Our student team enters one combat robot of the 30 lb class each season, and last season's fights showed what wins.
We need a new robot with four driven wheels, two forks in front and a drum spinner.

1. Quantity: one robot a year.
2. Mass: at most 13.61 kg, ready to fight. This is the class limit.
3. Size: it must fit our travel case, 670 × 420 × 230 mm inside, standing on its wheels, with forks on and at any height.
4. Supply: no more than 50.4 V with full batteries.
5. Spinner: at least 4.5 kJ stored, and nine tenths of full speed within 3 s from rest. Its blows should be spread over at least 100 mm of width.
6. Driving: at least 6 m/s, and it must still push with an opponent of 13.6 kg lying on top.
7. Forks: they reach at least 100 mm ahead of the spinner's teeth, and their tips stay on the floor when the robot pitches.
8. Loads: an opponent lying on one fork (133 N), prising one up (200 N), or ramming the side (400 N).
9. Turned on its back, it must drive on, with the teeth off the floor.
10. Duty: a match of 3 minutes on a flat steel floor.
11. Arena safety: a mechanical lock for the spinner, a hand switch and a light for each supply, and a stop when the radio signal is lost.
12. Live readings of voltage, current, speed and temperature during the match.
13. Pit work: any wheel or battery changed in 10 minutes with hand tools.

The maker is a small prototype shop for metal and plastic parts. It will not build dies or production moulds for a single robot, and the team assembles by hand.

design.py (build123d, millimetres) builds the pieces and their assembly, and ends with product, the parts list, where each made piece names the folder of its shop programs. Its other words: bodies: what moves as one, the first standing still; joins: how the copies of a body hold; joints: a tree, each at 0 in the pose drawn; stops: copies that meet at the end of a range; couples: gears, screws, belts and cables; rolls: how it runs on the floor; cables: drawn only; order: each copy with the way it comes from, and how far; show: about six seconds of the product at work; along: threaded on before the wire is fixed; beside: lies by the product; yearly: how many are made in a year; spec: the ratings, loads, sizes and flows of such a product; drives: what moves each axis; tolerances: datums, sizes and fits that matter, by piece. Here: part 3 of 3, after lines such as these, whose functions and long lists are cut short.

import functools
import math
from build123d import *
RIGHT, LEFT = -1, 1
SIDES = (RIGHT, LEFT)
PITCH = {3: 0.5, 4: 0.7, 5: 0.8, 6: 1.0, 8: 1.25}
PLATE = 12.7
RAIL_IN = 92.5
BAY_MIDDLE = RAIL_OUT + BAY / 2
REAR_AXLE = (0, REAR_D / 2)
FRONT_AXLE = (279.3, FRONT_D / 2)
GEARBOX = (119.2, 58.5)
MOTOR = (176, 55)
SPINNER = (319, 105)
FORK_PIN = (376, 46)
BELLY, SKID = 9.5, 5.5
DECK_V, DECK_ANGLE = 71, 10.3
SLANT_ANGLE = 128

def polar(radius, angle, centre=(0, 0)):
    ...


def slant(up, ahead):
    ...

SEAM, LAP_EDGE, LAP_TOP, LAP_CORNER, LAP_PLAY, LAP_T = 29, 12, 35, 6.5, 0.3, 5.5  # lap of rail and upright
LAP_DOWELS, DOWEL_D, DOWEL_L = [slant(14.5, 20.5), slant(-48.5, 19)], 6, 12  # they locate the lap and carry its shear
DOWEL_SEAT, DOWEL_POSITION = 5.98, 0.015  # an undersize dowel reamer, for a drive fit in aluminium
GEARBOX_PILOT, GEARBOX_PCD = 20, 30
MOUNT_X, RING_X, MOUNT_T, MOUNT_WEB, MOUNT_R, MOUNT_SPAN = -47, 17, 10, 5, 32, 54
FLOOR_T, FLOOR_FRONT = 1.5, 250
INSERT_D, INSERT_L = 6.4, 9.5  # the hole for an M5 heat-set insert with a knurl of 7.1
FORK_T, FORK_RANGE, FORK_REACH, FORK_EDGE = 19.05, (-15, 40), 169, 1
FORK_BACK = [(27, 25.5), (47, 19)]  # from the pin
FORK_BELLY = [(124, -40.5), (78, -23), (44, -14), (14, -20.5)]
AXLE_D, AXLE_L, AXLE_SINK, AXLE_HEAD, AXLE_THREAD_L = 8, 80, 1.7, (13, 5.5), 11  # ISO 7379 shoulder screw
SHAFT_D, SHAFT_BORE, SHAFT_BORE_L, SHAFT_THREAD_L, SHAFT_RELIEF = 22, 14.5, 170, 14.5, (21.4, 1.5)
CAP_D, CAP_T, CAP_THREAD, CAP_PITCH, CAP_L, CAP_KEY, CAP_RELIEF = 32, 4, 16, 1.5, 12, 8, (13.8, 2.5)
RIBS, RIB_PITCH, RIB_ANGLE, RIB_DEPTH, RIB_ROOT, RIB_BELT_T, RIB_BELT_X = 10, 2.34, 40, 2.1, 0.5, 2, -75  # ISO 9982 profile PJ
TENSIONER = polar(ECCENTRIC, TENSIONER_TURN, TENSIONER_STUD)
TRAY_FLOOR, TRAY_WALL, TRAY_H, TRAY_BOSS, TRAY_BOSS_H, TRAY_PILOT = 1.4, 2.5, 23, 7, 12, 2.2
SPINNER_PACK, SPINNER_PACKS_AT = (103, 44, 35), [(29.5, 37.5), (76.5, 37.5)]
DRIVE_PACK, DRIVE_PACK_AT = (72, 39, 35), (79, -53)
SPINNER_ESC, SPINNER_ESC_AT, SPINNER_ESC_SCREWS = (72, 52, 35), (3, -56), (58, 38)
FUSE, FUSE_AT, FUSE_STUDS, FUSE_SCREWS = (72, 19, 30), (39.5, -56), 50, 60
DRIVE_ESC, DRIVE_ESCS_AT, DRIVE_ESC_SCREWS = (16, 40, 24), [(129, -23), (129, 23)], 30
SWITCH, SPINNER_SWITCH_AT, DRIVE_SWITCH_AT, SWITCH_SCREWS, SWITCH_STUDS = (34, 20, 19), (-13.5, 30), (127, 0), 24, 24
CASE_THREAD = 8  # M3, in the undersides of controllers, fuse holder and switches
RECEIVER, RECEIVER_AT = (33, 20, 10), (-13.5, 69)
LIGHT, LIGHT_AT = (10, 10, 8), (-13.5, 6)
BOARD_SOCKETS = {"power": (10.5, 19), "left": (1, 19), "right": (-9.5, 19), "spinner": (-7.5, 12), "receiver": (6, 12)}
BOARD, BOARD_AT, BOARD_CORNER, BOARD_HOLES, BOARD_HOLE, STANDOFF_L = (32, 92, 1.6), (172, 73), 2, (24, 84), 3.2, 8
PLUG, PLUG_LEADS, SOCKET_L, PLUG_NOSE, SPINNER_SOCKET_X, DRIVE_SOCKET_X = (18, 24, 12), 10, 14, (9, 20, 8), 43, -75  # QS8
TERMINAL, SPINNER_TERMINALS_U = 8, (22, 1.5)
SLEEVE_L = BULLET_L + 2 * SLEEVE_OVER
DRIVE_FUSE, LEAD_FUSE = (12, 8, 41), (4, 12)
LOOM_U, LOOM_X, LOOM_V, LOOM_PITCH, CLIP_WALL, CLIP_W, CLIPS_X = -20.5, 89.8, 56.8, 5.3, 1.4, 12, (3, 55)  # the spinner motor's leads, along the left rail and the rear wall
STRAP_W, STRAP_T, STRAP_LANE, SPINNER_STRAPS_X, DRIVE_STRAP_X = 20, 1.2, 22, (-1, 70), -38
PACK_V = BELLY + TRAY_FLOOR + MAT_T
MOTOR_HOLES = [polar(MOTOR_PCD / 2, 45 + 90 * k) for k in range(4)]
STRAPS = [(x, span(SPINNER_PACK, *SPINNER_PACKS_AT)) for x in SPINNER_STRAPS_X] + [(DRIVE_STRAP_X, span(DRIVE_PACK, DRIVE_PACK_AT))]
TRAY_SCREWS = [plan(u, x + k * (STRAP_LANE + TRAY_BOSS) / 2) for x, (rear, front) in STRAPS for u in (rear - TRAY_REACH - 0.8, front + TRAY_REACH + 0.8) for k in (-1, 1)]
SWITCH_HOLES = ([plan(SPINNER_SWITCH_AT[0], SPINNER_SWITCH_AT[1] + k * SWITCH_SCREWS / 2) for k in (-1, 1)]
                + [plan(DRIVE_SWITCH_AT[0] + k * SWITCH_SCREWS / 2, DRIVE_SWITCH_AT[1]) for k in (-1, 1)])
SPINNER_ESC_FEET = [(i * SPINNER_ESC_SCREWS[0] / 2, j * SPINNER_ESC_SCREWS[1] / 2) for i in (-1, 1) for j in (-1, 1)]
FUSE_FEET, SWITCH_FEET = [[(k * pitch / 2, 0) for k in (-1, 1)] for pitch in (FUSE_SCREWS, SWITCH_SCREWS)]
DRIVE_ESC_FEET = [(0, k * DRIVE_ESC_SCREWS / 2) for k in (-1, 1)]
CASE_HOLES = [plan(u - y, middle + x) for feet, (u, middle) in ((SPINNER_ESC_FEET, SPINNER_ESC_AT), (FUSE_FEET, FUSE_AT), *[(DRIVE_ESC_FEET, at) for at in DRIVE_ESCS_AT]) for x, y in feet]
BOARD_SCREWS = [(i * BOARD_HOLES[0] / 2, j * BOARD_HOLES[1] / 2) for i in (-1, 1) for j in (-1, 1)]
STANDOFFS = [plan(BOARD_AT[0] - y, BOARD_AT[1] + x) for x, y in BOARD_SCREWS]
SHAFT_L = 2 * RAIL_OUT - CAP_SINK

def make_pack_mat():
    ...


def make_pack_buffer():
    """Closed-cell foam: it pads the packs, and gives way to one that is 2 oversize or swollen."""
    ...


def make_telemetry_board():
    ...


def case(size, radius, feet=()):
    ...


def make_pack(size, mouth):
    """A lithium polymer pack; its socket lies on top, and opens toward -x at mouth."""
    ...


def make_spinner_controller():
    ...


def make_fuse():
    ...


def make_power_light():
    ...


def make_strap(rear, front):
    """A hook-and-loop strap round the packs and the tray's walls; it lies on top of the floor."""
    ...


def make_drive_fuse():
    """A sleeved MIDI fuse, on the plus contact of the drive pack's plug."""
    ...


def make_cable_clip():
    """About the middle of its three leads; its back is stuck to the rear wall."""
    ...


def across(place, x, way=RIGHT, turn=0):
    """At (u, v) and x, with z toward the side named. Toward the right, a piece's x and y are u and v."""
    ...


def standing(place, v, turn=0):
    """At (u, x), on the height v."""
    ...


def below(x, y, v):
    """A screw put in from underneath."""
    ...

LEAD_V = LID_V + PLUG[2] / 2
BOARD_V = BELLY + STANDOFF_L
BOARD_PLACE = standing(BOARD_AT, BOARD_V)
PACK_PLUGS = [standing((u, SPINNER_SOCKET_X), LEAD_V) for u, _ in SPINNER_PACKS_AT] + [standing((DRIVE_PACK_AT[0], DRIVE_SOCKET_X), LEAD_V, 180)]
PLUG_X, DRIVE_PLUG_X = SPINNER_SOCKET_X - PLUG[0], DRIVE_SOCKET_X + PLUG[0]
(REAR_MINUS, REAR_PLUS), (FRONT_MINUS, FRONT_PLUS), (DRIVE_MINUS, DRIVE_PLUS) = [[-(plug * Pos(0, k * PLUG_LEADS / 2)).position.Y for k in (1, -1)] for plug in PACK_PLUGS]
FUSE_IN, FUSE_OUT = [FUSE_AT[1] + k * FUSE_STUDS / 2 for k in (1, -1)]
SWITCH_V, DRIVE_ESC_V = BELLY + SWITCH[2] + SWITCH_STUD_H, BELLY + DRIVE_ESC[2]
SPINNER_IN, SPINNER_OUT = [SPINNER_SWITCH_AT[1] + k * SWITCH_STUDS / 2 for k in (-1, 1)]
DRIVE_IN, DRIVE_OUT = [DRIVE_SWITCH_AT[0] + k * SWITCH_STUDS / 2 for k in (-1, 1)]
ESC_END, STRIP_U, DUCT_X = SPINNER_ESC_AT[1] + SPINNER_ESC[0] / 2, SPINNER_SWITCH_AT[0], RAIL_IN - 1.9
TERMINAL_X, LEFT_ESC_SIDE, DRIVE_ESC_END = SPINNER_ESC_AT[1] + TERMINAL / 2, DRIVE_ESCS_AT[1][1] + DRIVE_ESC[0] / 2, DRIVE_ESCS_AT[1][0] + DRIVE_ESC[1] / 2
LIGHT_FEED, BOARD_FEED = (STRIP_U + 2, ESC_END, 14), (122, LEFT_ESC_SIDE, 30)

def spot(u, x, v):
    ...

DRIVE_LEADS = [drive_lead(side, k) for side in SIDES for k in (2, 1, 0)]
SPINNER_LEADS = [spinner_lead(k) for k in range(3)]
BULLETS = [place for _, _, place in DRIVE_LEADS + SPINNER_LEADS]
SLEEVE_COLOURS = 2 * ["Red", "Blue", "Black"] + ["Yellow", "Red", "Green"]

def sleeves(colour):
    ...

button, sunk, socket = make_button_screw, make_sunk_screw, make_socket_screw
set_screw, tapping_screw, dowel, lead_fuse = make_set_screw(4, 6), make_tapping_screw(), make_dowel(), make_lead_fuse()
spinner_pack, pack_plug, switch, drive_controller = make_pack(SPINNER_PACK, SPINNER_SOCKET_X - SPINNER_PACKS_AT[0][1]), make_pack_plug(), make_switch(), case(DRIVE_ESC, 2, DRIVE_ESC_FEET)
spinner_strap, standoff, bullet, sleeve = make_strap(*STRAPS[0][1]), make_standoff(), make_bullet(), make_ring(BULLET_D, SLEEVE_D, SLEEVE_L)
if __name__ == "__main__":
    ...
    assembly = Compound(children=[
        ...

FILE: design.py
        *[below(x, y, BELLY - FLOOR_T) * tapping_screw for x, y in TRAY_SCREWS],  # Tray screw
        Pos(0, 0, BELLY + TRAY_FLOOR) * make_pack_mat(),  # Pack mat-1
        Pos(0, 0, PACK_V) * make_pack_buffer(),  # Pack buffer-1
        *[standing(at, PACK_V) * spinner_pack for at in SPINNER_PACKS_AT],  # Spinner pack
        standing(DRIVE_PACK_AT, PACK_V, 180) * make_pack(DRIVE_PACK, DRIVE_PACK_AT[1] - DRIVE_SOCKET_X),  # Drive pack-1
        *[place * pack_plug for place in PACK_PLUGS],  # Pack plug
        *[standing((sum(ends) / 2, x), BELLY) * spinner_strap for x, ends in STRAPS[:2]],  # Long strap
        standing((DRIVE_PACK_AT[0], DRIVE_STRAP_X), BELLY) * make_strap(*STRAPS[2][1]),  # Short strap-1
        standing(SPINNER_ESC_AT, BELLY) * make_spinner_controller(),  # Spinner controller-1
        *[standing(at, BELLY) * drive_controller for at in DRIVE_ESCS_AT],  # Drive controller
        standing(FUSE_AT, BELLY) * make_fuse(),  # Fuse-1
        *[below(x, y, BELLY - FLOOR_T) * button(3, 8) for x, y in CASE_HOLES],  # Case screw
        standing(SPINNER_SWITCH_AT, BELLY) * switch,  # Switch-1
        standing(DRIVE_SWITCH_AT, BELLY, 90) * switch,  # Switch-2
        *[below(x, y, BELLY - FLOOR_T) * button(3, 8) for x, y in SWITCH_HOLES],  # Switch screw
        standing(RECEIVER_AT, BELLY) * case(RECEIVER, 1.5),  # Receiver-1
        standing(LIGHT_AT, BELLY) * make_power_light(),  # Power light-1
        *[Pos(x, y, BELLY) * standoff for x, y in STANDOFFS],  # Standoff
        BOARD_PLACE * make_telemetry_board(),  # Telemetry board-1
        *[BOARD_PLACE * Pos(x, y, BOARD[2]) * button(3, 5) for x, y in BOARD_SCREWS],  # Board screw
        *[below(x, y, BELLY - FLOOR_T) * button(3, 5) for x, y in STANDOFFS],  # Board screw
        across((DRIVE_PLUS, LEAD_V), DRIVE_PLUG_X, LEFT) * make_drive_fuse(),  # Drive fuse-1
        *[across((u, v), x, LEFT) * lead_fuse for u, x, v in (LIGHT_FEED, BOARD_FEED)],  # Lead fuse
        *[standing((LOOM_U, x), LOOM_V) * make_cable_clip() for x in CLIPS_X],  # Cable clip
        *[place * bullet for place in BULLETS],  # Bullet plug
        *[place * sleeve for place in sleeves("Red")],  # Red sleeve
        *[place * sleeve for place in sleeves("Blue")],  # Blue sleeve
        *[place * sleeve for place in sleeves("Black")],  # Black sleeve
        *[place * sleeve for place in sleeves("Yellow")],  # Yellow sleeve
        *[place * sleeve for place in sleeves("Green")],  # Green sleeve
    ])


# ---------------------------------------------------------------- product

def copies(name, *numbers):
    return [f"{name}-{n}" for n in numbers]


def run(name, first, last):
    return copies(name, *range(first, last + 1))


def made(folder, material, finish, **more):
    return {"folder": folder, "material": material, "finish": finish, **more}


def bought(name, finish, material, grams, **more):
    return {"bought": name, "finish": finish, "material": material, "grams": grams, **more}


def lap_tolerances(side, depth):
    """The dowels' holes are placed from the lap's face and from each other."""
    holes = [[*dowel, -side * depth] for dowel in LAP_DOWELS]
    return {"general": "ISO 2768-mK", "datums": [[*slant(0, LAP_EDGE + 2), -side * LAP_T], *holes],
            "features": [{"at": hole, "d": DOWEL_SEAT, "size": "H7", "position": DOWEL_POSITION} for hole in holes]}


def black(standard):
    return {"bought": standard, "finish": "blackened steel"}


def thread(size, start, end, male=False, pitch=None):
    return {"male": male, "d": size, "pitch": pitch or PITCH[size], "from": list(start), "to": list(end)}


def feet_threads(feet):
    return [thread(3, (x, y, 0), (x, y, CASE_THREAD)) for x, y in feet]


def cable(d, points, finish="black rubber"):
    """A lead through corner points, bent round each at three diameters."""
    points = [p if isinstance(p, Vector) else spot(*p) for p in points]
    ways = [(b - a).normalized() for a, b in zip(points, points[1:])]
    path = [(points[0], ways[0])]
    for corner, before, after in zip(points[1:], ways, ways[1:]):
        reach = 3 * d * math.tan(math.radians(before.get_angle(after)) / 2)
        path += [(corner - before * reach, before), (corner + after * reach, after)]
    path.append((points[-1], ways[-1]))
    path = [step for step, following in zip(path, path[1:]) if (step[0] - following[0]).length > 0.4] + path[-1:]
    return {"d": d, "finish": finish, "through": [["frame", list(point), list(way)] for point, way in path]}


def to_board(socket, v):
    """The last two corners of a lead that comes down on a socket of the telemetry board."""
    x, y = BOARD_SOCKETS[socket]
    return [(BOARD_AT[0] - y, BOARD_AT[1] + x, v), (BOARD_AT[0] - y, BOARD_AT[1] + x, BOARD_V + BOARD[2])]


def lane(socket):
    return BOARD_AT[1] + BOARD_SOCKETS[socket][0]


def hinge(name, place, x, axis, **more):
    return {"name": name, "type": "hinge", "on": "frame", "moves": name, "at": [x, -place[0], place[1]], "axis": [axis, 0, 0], **more}


def put(names, way, travel):
    return {"put": names if isinstance(names, list) else [names], "from": list(way), "travel": travel}


def in_place(name, how):
    return {"put": [name], "in_place": how}


UP, DOWN, AHEAD, BEHIND, TO_RIGHT, TO_LEFT = (0, 0, 1), (0, 0, -1), (0, -1, 0), (0, 1, 0), (-1, 0, 0), (1, 0, 0)
DECK_UP = (0, *polar(1, 90 - DECK_ANGLE))
SLANT_AHEAD = (0, *polar(1, 270 - SLANT_ANGLE))
SIDE_NAMES = ("right", "left")

def side_steps(n):
    """A rail with its upright and gearmotor; n is 1 on the right and 2 on the left."""
    name, out, inward = (("Right", TO_RIGHT, TO_LEFT), ("Left", TO_LEFT, TO_RIGHT))[n - 1]
    return [{"put": [f"{name} rail-1"]}, put(f"{name} upright-1", inward, 20), put(run("Lap dowel", 2 * n - 1, 2 * n), inward, 15),
            put(run("Lap screw", *((1, 3), (4, 7))[n - 1]), inward, 20), put(f"Thrust bearing-{n}", inward, 5),
            put([f"Gearmotor-{n}", f"Gearbox shaft-{n}"], inward, 90), put(run("Gearbox screw", 2 * n - 1, 2 * n), out, 25)]


def rings(bearing, n):
    return [f"{bearing} inner-{n}", f"{bearing} outer-{n}"]


def wheel_steps(n):
    """Wheels 1 and 2 are the rear ones, 3 and 4 the front ones, the right first."""
    end, k = ("Rear", n) if n < 3 else ("Front", n - 2)
    tread_side, pulley_side = (TO_LEFT, TO_RIGHT) if n in (1, 4) else (TO_RIGHT, TO_LEFT)
    return [{"group": f"wheel {n}", "steps": [
        {"put": [f"{end} hub-{k}"]}, put(f"{end} tread-{k}", tread_side, 30),  # the tread is poured round the hub, not pushed on
        put(rings("Wheel bearing", 2 * n - 1), tread_side, 10), put(rings("Wheel bearing", 2 * n), pulley_side, 10),
        put(f"Short spacer-{n}", tread_side, 30), put(f"Long spacer-{n}", pulley_side, 30)]}]


def bay_steps(n):
    """All that lies outside a rail."""
    name, out, inward = (("Right", TO_RIGHT, TO_LEFT), ("Left", TO_LEFT, TO_RIGHT))[n - 1]
    first = 6 * n - 5
    return [
        put(f"Shaft spacer-{n}", out, 70), put(f"Drive pulley-{2 * n - 1}", out, 55), put(f"Drive pulley-{2 * n}", out, 35), put(f"Shaft collar-{n}", out, 15),
        {"group": f"clevis {n}", "steps": [{"put": [f"Clevis-{n}"]}, put(run("Clevis insert", first, first + 2), out, 10), put(run("Clevis insert", first + 3, first + 5), inward, 10)]},
        put(f"@clevis {n}", out, 20), put(run("Clevis screw", first + 3, first + 5), inward, 25),
        {"group": f"armour {n}", "steps": [
            {"put": [f"{name} armour-1"]}, put(run("Armour screw", 8 * n - 7, 8 * n), out, 30),
            put([f"{name} rear support-1", f"{name} front support-1", *run("Lower support", 2 * n - 1, 2 * n)], inward, 20), put(run("Armour nut", 8 * n - 7, 8 * n), inward, 12),
            put(f"Bearing block-{n}", inward, 20), put(run("Block screw", 2 * n - 1, 2 * n), out, 20), put(rings("Shaft bearing", n), inward, 10)]},
        put(f"@armour {n}", out, 100), put(run("Clevis screw", first, first + 2), out, 25),
        put(run("Upper support screw", 4 * n - 3, 4 * n), DECK_UP, 25), put(run("Lower support screw", 4 * n - 3, 4 * n), DOWN, 15),
        *wheel_steps(n), put(f"@wheel {n}", UP, 100), in_place(f"Rear belt-{n}", "wound"), put(f"Axle-{n}", out, 100),
        *wheel_steps(n + 2), put(f"@wheel {n + 2}", UP, 120), in_place(f"Front belt-{n}", "wound"), put(f"Axle-{n + 2}", out, 100)]


def fork_steps(n):
    out = (TO_RIGHT, TO_LEFT)[n - 1]
    return [put(f"Fork-{n}", AHEAD, 60), put(run("Fork spacer", 2 * n - 1, 2 * n), UP, 45), put(f"Fork pin-{n}", out, 100), put(run("Pin clip", 2 * n - 1, 2 * n), UP, 45)]


def wheel_body(n):
    end, k = ("Rear", n) if n < 3 else ("Front", n - 2)
    return [f"{end} hub-{k}", f"{end} tread-{k}", *run("Wheel bearing outer", 2 * n - 1, 2 * n)]


ALU, TITANIUM, STEEL = "aluminium 7075-T6", "titanium grade 2", "steel"
YELLOW, GRAPHITE, NYLON = "#f0d11c anodised aluminium", "#333336 anodised aluminium", "#2e2e30 plastic"
RED, DARK = "#d9452f paint", "#38383b paint"
GEARMOTOR = "brushless gear motor 3536, 1400 rpm/V, 22.8 V 80 A, 19:1 in two stages, with 1/2 in hexagon shaft and 8 mm end journal"
INRUNNER = "brushless inrunner motor 56 x 92, 950 rpm/V, 50.4 V 212 A"
CERAMIC_698 = "hybrid ceramic ball bearing 698 ZZ, 8 x 19 x 6, for 60,000 rpm in grease"
SLEEVES = [f"{colour} sleeve-{SLEEVE_COLOURS[:n].count(colour)}" for n, colour in enumerate(SLEEVE_COLOURS, 1)]

product = {
    "name": "30 lb combat robot with drum spinner",
    "yearly": 1,
    "pieces": {
        "Right rail": made("right_rail", ALU, YELLOW),
        "Left rail": made("left_rail", ALU, YELLOW),
        "Right upright": made("right_upright", ALU, YELLOW),
        "Left upright": made("left_upright", ALU, GRAPHITE),
        "Bulkhead": made("bulkhead", ALU, YELLOW),
        "Rear wall": made("rear_wall", ALU, GRAPHITE),
        "Floor": made("floor", ALU, GRAPHITE),
        "Lid": made("lid", "polycarbonate", "clear"),
        "Right armour": made("right_armour", "HDPE", NYLON),
        "Left armour": made("left_armour", "HDPE", "#f0d11c plastic"),
        "Right rear support": made("right_rear_support", TITANIUM, DARK),
        "Left rear support": made("left_rear_support", TITANIUM, RED),
        "Right front support": made("right_front_support", TITANIUM, DARK),
        "Left front support": made("left_front_support", TITANIUM, RED),
        "Lower support": made("lower_support", TITANIUM, DARK),
        "Clevis": made("clevis", "PA12", NYLON),
        "Fork": made("fork", "HDPE", "#46464a plastic"),
        "Fork pin": made("fork_pin", ALU, GRAPHITE),
        "Fork spacer": made("fork_spacer", "acetal (POM)", NYLON),
        "Drive pulley": made("drive_pulley", "PA12", NYLON),
        "Shaft spacer": made("shaft_spacer", "acetal (POM)", NYLON),
        "Rear hub": made("rear_hub", "PA12", NYLON),
        "Front hub": made("front_hub", "PA12", NYLON),
        "Rear tread": made("rear_tread", "TPU", NYLON),
        "Front tread": made("front_tread", "TPU", NYLON),
        "Shaft collar": made("shaft_collar", ALU, "aluminium"),
        "Bearing block": made("bearing_block", ALU, GRAPHITE),
        "Short spacer": made("short_spacer", ALU, "aluminium"),
        "Long spacer": made("long_spacer", ALU, "aluminium"),
        "Drum": made("drum", ALU, GRAPHITE),
        "Blade": made("blade", "wear steel 450 HB", DARK),
        "Wedge": made("wedge", ALU, GRAPHITE),
        "Rod": made("rod", "alloy steel 42CrMo4", "blackened steel"),
        "Core": made("core", ALU, GRAPHITE),
        "Spinner pulley": made("spinner_pulley", ALU, GRAPHITE),
        "Thrust bearing": made("thrust_bearing", "phosphor bronze", "bronze"),
        "Spinner shaft": made("spinner_shaft", "case-hardening steel 16MnCr5", "blackened steel", threads=[thread(CAP_THREAD, (0, 0, SHAFT_L), (0, 0, SHAFT_L - SHAFT_THREAD_L), pitch=CAP_PITCH)]),
        "Shaft cap": made("shaft_cap", ALU, GRAPHITE, threads=[thread(CAP_THREAD, (0, 0, -CAP_RELIEF[1]), (0, 0, -CAP_L), True, CAP_PITCH)]),
        "Motor mount": made("motor_mount", ALU, GRAPHITE),
        "Motor ring": made("motor_ring", ALU, GRAPHITE),
        "Motor pulley": made("motor_pulley", ALU, GRAPHITE),
        "Idler spindle": made("idler_spindle", ALU, "aluminium"),
        "Idler spacer": made("idler_spacer", ALU, "aluminium"),
        "Idler sleeve": made("idler_sleeve", ALU, "aluminium"),
        "Idler roller": made("idler_roller", ALU, "aluminium"),
        "Buffer tray": made("buffer_tray", "PA12", NYLON),
        "Pack mat": made("pack_mat", "foam", "black foam"),
        "Pack buffer": made("pack_buffer", "foam", "black foam"),
        "Telemetry board": made("telemetry_board", "FR4", "green plastic"),

        "Lap screw": black("ISO7380 M6x12"), "Bulkhead screw": black("ISO7380 M5x25"), "Wall screw": black("ISO7380 M4x16"),
        "Floor screw": black("ISO7380 M4x10"), "Small floor screw": black("ISO7380 M3x8"), "Lid screw": black("ISO7380 M4x8"),
        "Upper support screw": {"bought": "ISO10642 M4x20"}, "Lower support screw": black("ISO10642 M4x12"),
        "Armour screw": black("ISO7380 M5x25"), "Armour nut": black("ISO7040 M5"),
        "Lap dowel": bought("dowel pin ISO 8734 6 x 12, hardened", STEEL, STEEL, 2.6),
        "Clevis insert": bought("heat-set insert M5 x 9.5 for a hole of 6.4", "brass", "brass", 1.2, threads=[thread(5, (0, 0, 0), (0, 0, -INSERT_L))]),
        "Clevis screw": black("ISO7380 M5x20"), "Pin clip": black("DIN6799 8"),
        "Gearbox screw": black("ISO7380 M4x20"), "Block screw": black("ISO4762 M3x10"),
        "Rod nut": bought("lock nut ISO 7040 M8, class 10", "blackened steel", STEEL, 5.8, threads=[thread(8, (0, 0, 0), (0, 0, 6.8))]),
        "Weapon lock": {"bought": "ISO4762 M8x50", "finish": RED},
        "Motor screw": black("ISO7380 M4x10"), "Mount screw": {"bought": "ISO10642 M5x20"}, "Set screw": black("ISO4026 M4x6"), "Idler screw": black("ISO7380 M6x50"),
        "Switch screw": black("ISO7380 M3x8"), "Case screw": black("ISO7380 M3x8"), "Tray screw": black("TAPPING 2.9x9.5"), "Board screw": black("ISO7380 M3x5"),
        "Standoff": bought("hexagon standoff M3 x 8, 5.5 across flats, tapped through", "brass", "brass", 1.3, threads=[thread(3, (0, 0, 0), (0, 0, STANDOFF_L))]),
        "Axle": bought("shoulder screw ISO 7379 8 x 80, M6", "blackened steel", STEEL, 39, threads=[thread(6, (0, 0, -AXLE_L), (0, 0, -AXLE_L - AXLE_THREAD_L), True)]),
        "Wheel bearing inner": {"bought": "BEARING 6900"}, "Wheel bearing outer": {"bought": "BEARING 6900"},
        "Shaft bearing inner": {"bought": "BEARING 698"}, "Shaft bearing outer": {"bought": "BEARING 698"},
        "Outboard bearing inner": bought(CERAMIC_698, STEEL, STEEL, 2.3), "Outboard bearing outer": bought(CERAMIC_698, STEEL, STEEL, 4.5),
        "Idler bearing inner": {"bought": "BEARING 6803"}, "Idler bearing outer": {"bought": "BEARING 6803"},
        "Needle bearing": bought("needle roller bearing NK22/20, machined ring, for 20,000 rpm in oil and 12,000 in grease", STEEL, STEEL, 37),
        "Rear belt": bought("timing belt HTD 385-5M-15", "black rubber", "rubber", 22),
        "Front belt": bought("timing belt HTD 450-5M-15", "black rubber", "rubber", 26),
        "Spinner belt": bought("ribbed belt 10 PJ 521", "black rubber", "rubber", 45),
        "Gearmotor": bought(GEARMOTOR, "#242426 paint", STEEL, 270, threads=[thread(4, (k * GEARBOX_PCD / 2, 0, 0), (k * GEARBOX_PCD / 2, 0, -10)) for k in (-1, 1)]),
        "Gearbox shaft": bought(GEARMOTOR, "blackened steel", STEEL, 102),
        "Spinner motor": bought(INRUNNER, "#b8741c paint", "aluminium", 580, threads=[thread(4, (x, y, 0), (x, y, -8)) for x, y in MOTOR_HOLES]),
        "Spinner rotor": bought(INRUNNER, STEEL, STEEL, 250),
        "Spinner pack": bought("lithium polymer pack 6S 22.2 V 2200 mAh 120C with balance lead and QS8 socket", NYLON, "plastic", 335),
        "Drive pack": bought("lithium polymer pack 6S HV 22.8 V 1400 mAh 130C with balance lead and QS8 socket", NYLON, "plastic", 195),
        "Pack plug": bought("QS8 plug, 110 A steady, 350 A peak", NYLON, "plastic", 14),
        "Long strap": bought("hook-and-loop strap 20 x 330", "black fabric", "fabric", 6),
        "Short strap": bought("hook-and-loop strap 20 x 220", "black fabric", "fabric", 4),
        "Spinner controller": bought("brushless speed controller 12S 50.4 V 300 A, 400 A peak, with current limit set to 212 A, stall cut-off and serial telemetry", "#242426 paint", "aluminium", 227, threads=feet_threads(SPINNER_ESC_FEET)),
        "Drive controller": bought("brushless speed controller 8S 34 V 100 A, reversing, with serial telemetry", "#242426 paint", "aluminium", 45, threads=feet_threads(DRIVE_ESC_FEET)),
        "Fuse": bought("bolt-down fuse 58 V 200 A in its holder", NYLON, "plastic", 55, threads=feet_threads(FUSE_FEET)),
        "Lead fuse": bought("wire-ended fuse 125 V 1 A, sleeved", NYLON, "plastic", 0.6),
        "Drive fuse": bought("in-line MIDI fuse 32 V 100 A, slow", NYLON, "plastic", 15),
        "Cable clip": bought("self-adhesive cable clip for three 5 mm leads", NYLON, "plastic", 1),
        "Switch": bought("screw power switch 60 V, 200 A steady and 500 A for 5 s, for a hexagon key", NYLON, "plastic", 28, threads=feet_threads(SWITCH_FEET)),
        "Receiver": bought("radio receiver 2.4 GHz, 6 channels, 5 V, with failsafe and telemetry back to the handset", NYLON, "plastic", 8),
        "Power light": bought("LED power light 12 to 60 V", "clear", "plastic", 2),
        "Bullet plug": bought("bullet plug and socket 5.5 mm, 150 A steady", "gold", "brass", 4),
        **{f"{colour} sleeve": bought(f"heat-shrink sleeve, {colour.lower()}", finish, "plastic", 0.5) for colour, finish in (
            ("Red", "#d9452f plastic"), ("Blue", "#3f6294 plastic"), ("Black", NYLON), ("Yellow", "#e3c52a plastic"), ("Green", "#1f9484 plastic"))},
    },
    "tolerances": {f"{name.title()} {plate}": lap_tolerances(side, depth) for name, side in zip(SIDE_NAMES, SIDES) for plate, depth in (("rail", (LAP_T + PLATE) / 2), ("upright", LAP_T / 2))},
    "bodies": {
        "frame": ["Floor-1"],
        **{f"{side} rear wheel": wheel_body(n) for n, side in enumerate(SIDE_NAMES, 1)},
        **{f"{side} front wheel": wheel_body(n + 2) for n, side in enumerate(SIDE_NAMES, 1)},
        **{f"{side} gearbox": [f"Gearbox shaft-{n}", f"Shaft spacer-{n}", f"Shaft collar-{n}", f"Shaft bearing inner-{n}", *run("Drive pulley", 2 * n - 1, 2 * n)] for n, side in enumerate(SIDE_NAMES, 1)},
        **{f"{side} fork": [f"Fork-{n}"] for n, side in enumerate(SIDE_NAMES, 1)},
        "spinner": ["Drum-1", "Core-1", "Spinner pulley-1", *run("Blade", 1, 2), *run("Wedge", 1, 2), *run("Rod", 1, 4), *run("Rod nut", 1, 8), *run("Needle bearing", 1, 2)],
        "spinner rotor": ["Spinner rotor-1", "Motor pulley-1", "Outboard bearing inner-1", *run("Set screw", 1, 2)],
        "tensioner": ["Idler roller-1", *run("Idler bearing outer", 1, 2)],
    },
    # Every screw in a tapped hole or an insert is set with thread locker, and every nut has a nylon ring.
    # Only the lid's four screws go in dry, since thread locker cracks polycarbonate; they are checked before each match.
    "joins": [
        *[[f"{end} tread-{n}", f"{end} hub-{n}", "overmould"] for end in ("Rear", "Front") for n in (1, 2)],
        *[[ring, wheel_body(n)[0], "press"] for n in range(1, 5) for ring in wheel_body(n)[2:]],
        *[[f"{length} spacer-{n}", f"Wheel bearing inner-{2 * n - k}", "press"] for n in range(1, 5) for length, k in (("Short", 1), ("Long", 0))],
        *[[f"Shaft bearing outer-{n}", f"Bearing block-{n}", "press"] for n in (1, 2)],
        *[[f"Idler bearing outer-{n}", "Idler roller-1", "press"] for n in (1, 2)],
        *[[f"Thrust bearing-{n}", f"{name.title()} upright-1", "press"] for n, name in enumerate(SIDE_NAMES, 1)],
        *[[f"Lap dowel-{n}", f"{SIDE_NAMES[n > 2].title()} {plate}-1", "press"] for n in range(1, 5) for plate in ("rail", "upright")],
        ["Outboard bearing inner-1", "Motor pulley-1", "press"],
        # The inserts are drawn without the knurl that melts into the nylon
        *[[f"Clevis insert-{n}", f"Clevis-{(n + 5) // 6}", "press"] for n in range(1, 13)],
        ["Core-1", "Drum-1", "press"], *[[f"Needle bearing-{n}", "Core-1", "press"] for n in (1, 2)],
        *[[f"Pin clip-{n}", f"Fork pin-{(n + 1) // 2}", "snap"] for n in range(1, 5)],
        *[[name, "Floor-1", "glue"] for name in ("Receiver-1", "Power light-1")],
        *[[name, "Buffer tray-1", "glue"] for name in ("Pack mat-1", "Pack buffer-1")],
        *[[name, "Rear wall-1", "glue"] for name in run("Cable clip", 1, 2)],
        *[[f"Long strap-{n}", held, "tie"] for n in (1, 2) for held in ("Buffer tray-1", "Spinner pack-1", "Spinner pack-2")],
        ["Short strap-1", "Buffer tray-1", "tie"], ["Short strap-1", "Drive pack-1", "tie"],
        # The plugs hold by their sprung contacts and pull out by hand, and the sleeves are shrunk on
        *[[f"Pack plug-{n}", pack, "press"] for n, pack in enumerate(("Spinner pack-1", "Spinner pack-2", "Drive pack-1"), 1)],
        *[[name, f"Bullet plug-{n}", "crimp"] for n, name in enumerate(SLEEVES, 1)],
        # These fuses are soldered to their contacts, under glue-lined sleeve
        ["Drive fuse-1", "Pack plug-3", "glue"], ["Lead fuse-1", "Spinner controller-1", "glue"], ["Lead fuse-2", "Drive controller-2", "glue"],
    ],
    "joints": [
        *[hinge(f"{name} rear wheel", REAR_AXLE, side * BAY_MIDDLE, 1) for name, side in zip(SIDE_NAMES, SIDES)],
        *[hinge(f"{name} gearbox", GEARBOX, side * RAIL_IN, 1) for name, side in zip(SIDE_NAMES, SIDES)],
        *[hinge(f"{name} front wheel", FRONT_AXLE, side * BAY_MIDDLE, 1) for name, side in zip(SIDE_NAMES, SIDES)],
        *[hinge(f"{name} fork", FORK_PIN, side * BAY_MIDDLE, -1, range=list(FORK_RANGE), holds_by="load", lifted=True) for name, side in zip(SIDE_NAMES, SIDES)],
        hinge("spinner", SPINNER, 0, -1), hinge("spinner rotor", MOTOR, MOUNT_X, -1), hinge("tensioner", TENSIONER, RIB_BELT_X, -1),
    ],
    "stops": [{"joint": f"{name} fork", "at": end, "between": [f"Fork-{n}", f"Clevis-{n}"]} for n, name in enumerate(SIDE_NAMES, 1) for end in FORK_RANGE],
    "couples": [
        *[{"follows": f"{name} gearbox", "drive": f"{name} rear wheel", "between": [f"Drive pulley-{2 * n}", f"Rear hub-{n}"], "belt": f"Rear belt-{n}"} for n, name in enumerate(SIDE_NAMES, 1)],
        *[{"follows": f"{name} front wheel", "drive": f"{name} gearbox", "between": [f"Front hub-{n}", f"Drive pulley-{2 * n - 1}"], "belt": f"Front belt-{n}"} for n, name in enumerate(SIDE_NAMES, 1)],
        {"follows": "spinner rotor", "drive": "spinner", "between": ["Motor pulley-1", "Spinner pulley-1"], "belt": "Spinner belt-1"},
        {"follows": "tensioner", "drive": "spinner", "between": ["Idler roller-1", "Spinner pulley-1"], "belt": "Spinner belt-1", "crossed": True},
    ],
    # Wheels: 0.44 N m at 80 A, times 19, times 28 to 30; 1490 rpm. Spinner: 2.08 N m at 212 A, times 4; 10445 rpm on full packs, against the air's drag. Rated is for half those currents.
    # Each gearmotor turns its gearbox's shaft, and the spinner motor its rotor; the drives are named at the rear wheel and the spinner, which these turn by belt
    "drives": [
        *[{"joint": f"{name} rear wheel", "by": [f"Gearmotor-{n}", f"Gearbox shaft-{n}"], "rated": 3.85, "peak": 7.7, "speed": 1490 * 6} for n, name in enumerate(SIDE_NAMES, 1)],
        {"joint": "spinner", "by": ["Spinner motor-1", "Spinner rotor-1"], "rated": 4.1, "peak": 8.32, "speed": 10445 * 6},
    ],
    "rolls": {"along": list(AHEAD), "wheels": [[f"{name} {end} wheel", f"{end.title()} tread-{n}"] for end in ("rear", "front") for n, name in enumerate(SIDE_NAMES, 1)]},
    "beside": ["Weapon lock-1"],  # it is taken out in the arena, and is in at all other times
    # Spinner rail, 44.4 V (50.4 full), 212 A: Spinner pack-1 and -2 in series, Fuse-1, Switch-1, Spinner controller-1 (300 A, set to 212); 8 AWG. Power light-1 lies across it behind Lead fuse-1 (1 A).
    #   The controller feeds Spinner motor-1 by the motor's three 10 AWG leads. The peak lasts for the 2.6 s of a spin-up, and the controller stops a jammed motor within a second; Fuse-1 is for a short.
    # Drive rail, 22.8 V (26.1 full), 2 x 80 A: Drive pack-1, Drive fuse-1 (100 A, slow) and Switch-2 on 8 AWG, which 160 A warms by 60 K before the pack is empty;
    #   10 AWG on to Drive controller-1 and -2 (100 A, set to 80). Each feeds its Gearmotor by the motor's three 14 AWG leads.
    # Logic rail, 5 V, 0.5 A: the regulator on Telemetry board-1, fed from the drive rail through Lead fuse-2 (1 A), for the microcontroller, the drive's power light and Receiver-1.
    #   The regulator takes 42 V, since the drive rail rises above the pack's own volts while the motors brake.
    # Each controller has one three-core lead to the board: the receiver's pulses in, serial telemetry out, and ground.
    # Receiver-1 has six cores: 5 V, ground, three channels, and the readings, which it sends back to the handset.
    # The two switches are the stop: each cuts its rail. Without a radio signal the receiver sets all three controllers to zero. There are no brakes or encoders.
    # The packs have no protection boards: the fuses and the controllers' low-voltage cut-offs guard them, and they come out to be charged.
    # Phase leads stay under the deck and go round the packs; the leads over the packs are the plugs' own, and fold aside with them.
    # The board's feed and the signal leads have several cores, and are drawn as one cable each
    "cables": [
        cable(6, [(REAR_PLUS, PLUG_X, LEAD_V), (REAR_PLUS, PLUG_X - 20, LEAD_V), (FRONT_MINUS, PLUG_X - 20, LEAD_V), (FRONT_MINUS, PLUG_X, LEAD_V)]),  # pack to pack
        cable(6, [(FRONT_PLUS, PLUG_X, LEAD_V), (FRONT_PLUS, 12, LEAD_V), (FUSE_AT[0] + TERMINAL / 2, FUSE_IN, LEAD_V)]),  # plus to the fuse
        cable(6, [(FUSE_AT[0] - TERMINAL / 2, FUSE_OUT, LEAD_V), (-8, FUSE_OUT, LEAD_V), (STRIP_U + 2, SPINNER_IN, LEAD_V), (STRIP_U, SPINNER_IN, SWITCH_V)]),  # fuse to switch
        cable(6, [(STRIP_U, SPINNER_OUT, SWITCH_V), (SPINNER_TERMINALS_U[1], SPINNER_OUT, LEAD_V), (SPINNER_TERMINALS_U[1], TERMINAL_X, LEAD_V)]),  # switch to controller
        cable(6, [(REAR_MINUS, PLUG_X, LEAD_V), (REAR_MINUS, 14, LEAD_V), (15, -15, 66), (SPINNER_TERMINALS_U[0], -43, LEAD_V), (SPINNER_TERMINALS_U[0], TERMINAL_X, LEAD_V)]),  # minus, with a bow for unplugging
        *[cable(1.5, [(u, x, LIGHT_FEED[2]), (u, LIGHT_AT[1] - LIGHT[0] / 2, LIGHT_FEED[2])]) for u, x in ((LIGHT_FEED[0], ESC_END + LEAD_FUSE[1]), (STRIP_U - 2, ESC_END))],  # power light
        cable(6, [(DRIVE_PLUS, DRIVE_PLUG_X + DRIVE_FUSE[2], LEAD_V), (DRIVE_PLUS, 5, LEAD_V), (DRIVE_IN, 0, LEAD_V), (DRIVE_IN, 0, SWITCH_V)]),  # drive fuse to switch
        *[cable(5, [(DRIVE_OUT, 0, SWITCH_V), (DRIVE_OUT, 0, 50), (128, side * 28, 50), (128, side * 28, DRIVE_ESC_V)]) for side in SIDES],  # switch to the controllers
        cable(6, [(DRIVE_MINUS, DRIVE_PLUG_X, LEAD_V), (DRIVE_MINUS + 1, -26.5, LEAD_V), (121, -26.5, LEAD_V), (121, -26.5, DRIVE_ESC_V)]),  # minus
        cable(5, [(DRIVE_ESC_END, -26, 15), (166, -26, 15), (166, 26, 15), (DRIVE_ESC_END, 26, 15)]),  # minus, on to the left controller
        *[cable(3.5, length) for lead in DRIVE_LEADS for length in lead[:2]],
        *[cable(5, length) for lead in SPINNER_LEADS for length in lead[:2]],
        cable(2, [(BOARD_FEED[0], LEFT_ESC_SIDE + LEAD_FUSE[1], 30), (BOARD_FEED[0], lane("power"), 30), *to_board("power", 30)]),  # drive rail to the board, two cores
        cable(2, [(128, LEFT_ESC_SIDE, 30), (128, lane("left"), 30), *to_board("left", 30)]),
        cable(2, [(DRIVE_ESC_END, -19, 21), (156, -19, 21), (156, 32, 21), (153, 48, 30), *to_board("right", 30)]),
        cable(2, [(-18.5, ESC_END, 37), (-19.5, DUCT_X, 37), (102, DUCT_X, 37), (135, lane("spinner") + 3, 36), *to_board("spinner", 36)]),
        cable(2, [(STRIP_U, 80, BELLY + RECEIVER[2]), (STRIP_U, 80, 34), (-2, DUCT_X, 34), (135, DUCT_X, 34), *to_board("receiver", 34)]),  # receiver, six cores
    ],
    # The belts are endless: each is looped over its driving pulley before the motor meets the rail or the armour goes on, and is only seated at the step named here
    # The laps are dowelled and drawn tight on the bench. Bulkhead and mount screws are drawn tight once the outboard bearing has centred the motor, before armour and spinner go on.
    "order": [
        {"group": "motor", "steps": [
            {"put": ["Motor mount-1"]}, put(["Spinner motor-1", "Spinner rotor-1"], TO_LEFT, 40), put(run("Motor screw", 1, 4), TO_RIGHT, 15), put("Motor ring-1", TO_LEFT, 50),
            put("Motor pulley-1", TO_RIGHT, 30), put("Set screw-1", SLANT_AHEAD, 12), put("Set screw-2", (0, *polar(1, 180 - SLANT_ANGLE)), 12),
            put(rings("Outboard bearing", 1), TO_RIGHT, 10),
            put("Bulkhead-1", SLANT_AHEAD, 30), put(run("Mount screw", 1, 4), SLANT_AHEAD, 25)]},
        {"group": "right side", "steps": [
            *side_steps(1),
            {"group": "tensioner", "steps": [
                {"put": ["Idler roller-1"]}, put(rings("Idler bearing", 1), TO_RIGHT, 10), put("Idler sleeve-1", TO_LEFT, 25), put(rings("Idler bearing", 2), TO_LEFT, 10),
                put("Idler spindle-1", TO_LEFT, 40), put("Idler spacer-1", TO_RIGHT, 10)]},
            put("@tensioner", TO_LEFT, 10), put("Idler screw-1", TO_LEFT, 55)]},
        {"group": "left side", "steps": side_steps(2)},
        {"put": ["@right side"]}, put("@motor", TO_LEFT, 60), put(run("Bulkhead screw", 1, 2), TO_RIGHT, 30),
        put("@left side", TO_LEFT, 80), put(run("Bulkhead screw", 3, 4), TO_LEFT, 30), put("Rear wall-1", BEHIND, 15), put(run("Wall screw", 1, 4), BEHIND, 20),
        put(run("Cable clip", 1, 2), AHEAD, 10),
        {"group": "floor", "steps": [
            {"group": "board", "steps": [{"put": ["Telemetry board-1"]}, put(run("Board screw", 1, 4), UP, 10), put(run("Standoff", 1, 4), DOWN, 10)]},
            {"put": ["Floor-1"]}, put("@board", UP, 10), put(run("Board screw", 5, 8), DOWN, 10),
            put(["Buffer tray-1", "Receiver-1", "Power light-1", "Spinner controller-1", "Fuse-1", *run("Switch", 1, 2), *run("Drive controller", 1, 2)], UP, 40),
            put(run("Tray screw", 1, 12) + run("Switch screw", 1, 4) + run("Case screw", 1, 10), DOWN, 12),
            put("Pack mat-1", UP, 40), put("Pack buffer-1", UP, 40), put(run("Lead fuse", 1, 2), UP, 40)]},
        put("@floor", DOWN, 60), put(run("Floor screw", 1, 10) + run("Small floor screw", 1, 3), DOWN, 12),
        *bay_steps(1), *bay_steps(2),
        {"group": "spinner", "steps": [
            {"put": ["Drum-1"]}, put("Core-1", TO_RIGHT, 140), put("Needle bearing-1", TO_RIGHT, 25), put("Needle bearing-2", TO_LEFT, 25),
            put("Blade-1", TO_RIGHT, 100), put("Blade-2", TO_LEFT, 90), put("Wedge-1", TO_RIGHT, 75), put("Wedge-2", TO_LEFT, 60), put("Spinner pulley-1", TO_RIGHT, 50),
            put(run("Rod", 1, 4), TO_LEFT, 170), put(run("Rod nut", 1, 4), TO_RIGHT, 15), put(run("Rod nut", 5, 8), TO_LEFT, 15)]},
        put("@spinner", AHEAD, 220), in_place("Spinner belt-1", "wound"), put("Spinner shaft-1", TO_RIGHT, 220), put("Shaft cap-1", TO_LEFT, 15),
        *fork_steps(1), *fork_steps(2),
        put(["Spinner pack-1", "Spinner pack-2", "Drive pack-1"], UP, 100), *[in_place(name, "threaded") for name in (*run("Long strap", 1, 2), "Short strap-1")],
        put(run("Pack plug", 1, 2), TO_RIGHT, 10), {"group": "drive plug", "steps": [{"put": ["Pack plug-3"]}, put("Drive fuse-1", TO_LEFT, 10)]}, put("@drive plug", TO_LEFT, 10),
        *[step for n, (name, place) in enumerate(zip(SLEEVES, BULLETS), 1) for step in (
            {"group": f"plug {n}", "steps": [{"put": [f"Bullet plug-{n}"]}, put(name, -Plane(place).z_dir, SLEEVE_L + 1)]}, put(f"@plug {n}", UP, 60))],
        put("Lid-1", DECK_UP, 40), put(run("Lid screw", 1, 4), DECK_UP, 15),
        put("Weapon lock-1", UP, 60),
    ],
    "show": [
        {"move": {"spinner": 360}, "seconds": 1.2},
        {"move": {"spinner": 1440, "roll": 250}, "seconds": 1.8, "steady": True},
        {"move": {"spinner": 2160, "roll": 330, "right fork": 32, "left fork": 32}, "seconds": 1.2, "steady": True},
        {"move": {"spinner": 2880, "roll": 0, "right fork": 0, "left fork": 0}, "seconds": 1.8},
    ],
    "spec": {
        # 29 lb 15.5 oz; the class allows 13,610 g. The power and signal cables add 75 g to the pieces, the phase leads come with motors and controllers, and the lock is out when it is weighed.
        "grams": 13594, "volts": 50.4,
        # An opponent of the class, 13.6 kg, lying on a fork, prising one up, or ramming the armour; the spinner's starting torque
        "loads": [{"on": "Fork-1", "newtons": 133, "way": list(DOWN), "at": [-BAY_MIDDLE, -FORK_PIN[0] - FORK_BACK[1][0], FORK_PIN[1] + FORK_BACK[1][1]]},
                  {"on": "Fork-2", "newtons": 200, "way": list(UP), "at": [BAY_MIDDLE, -FORK_PIN[0] - FORK_BELLY[0][0], FORK_PIN[1] + FORK_BELLY[0][1]]},
                  {"on": "Right armour-1", "newtons": 400, "way": list(TO_LEFT)},
                  {"joint": "spinner", "newton_metres": 8.32}],
    },
}
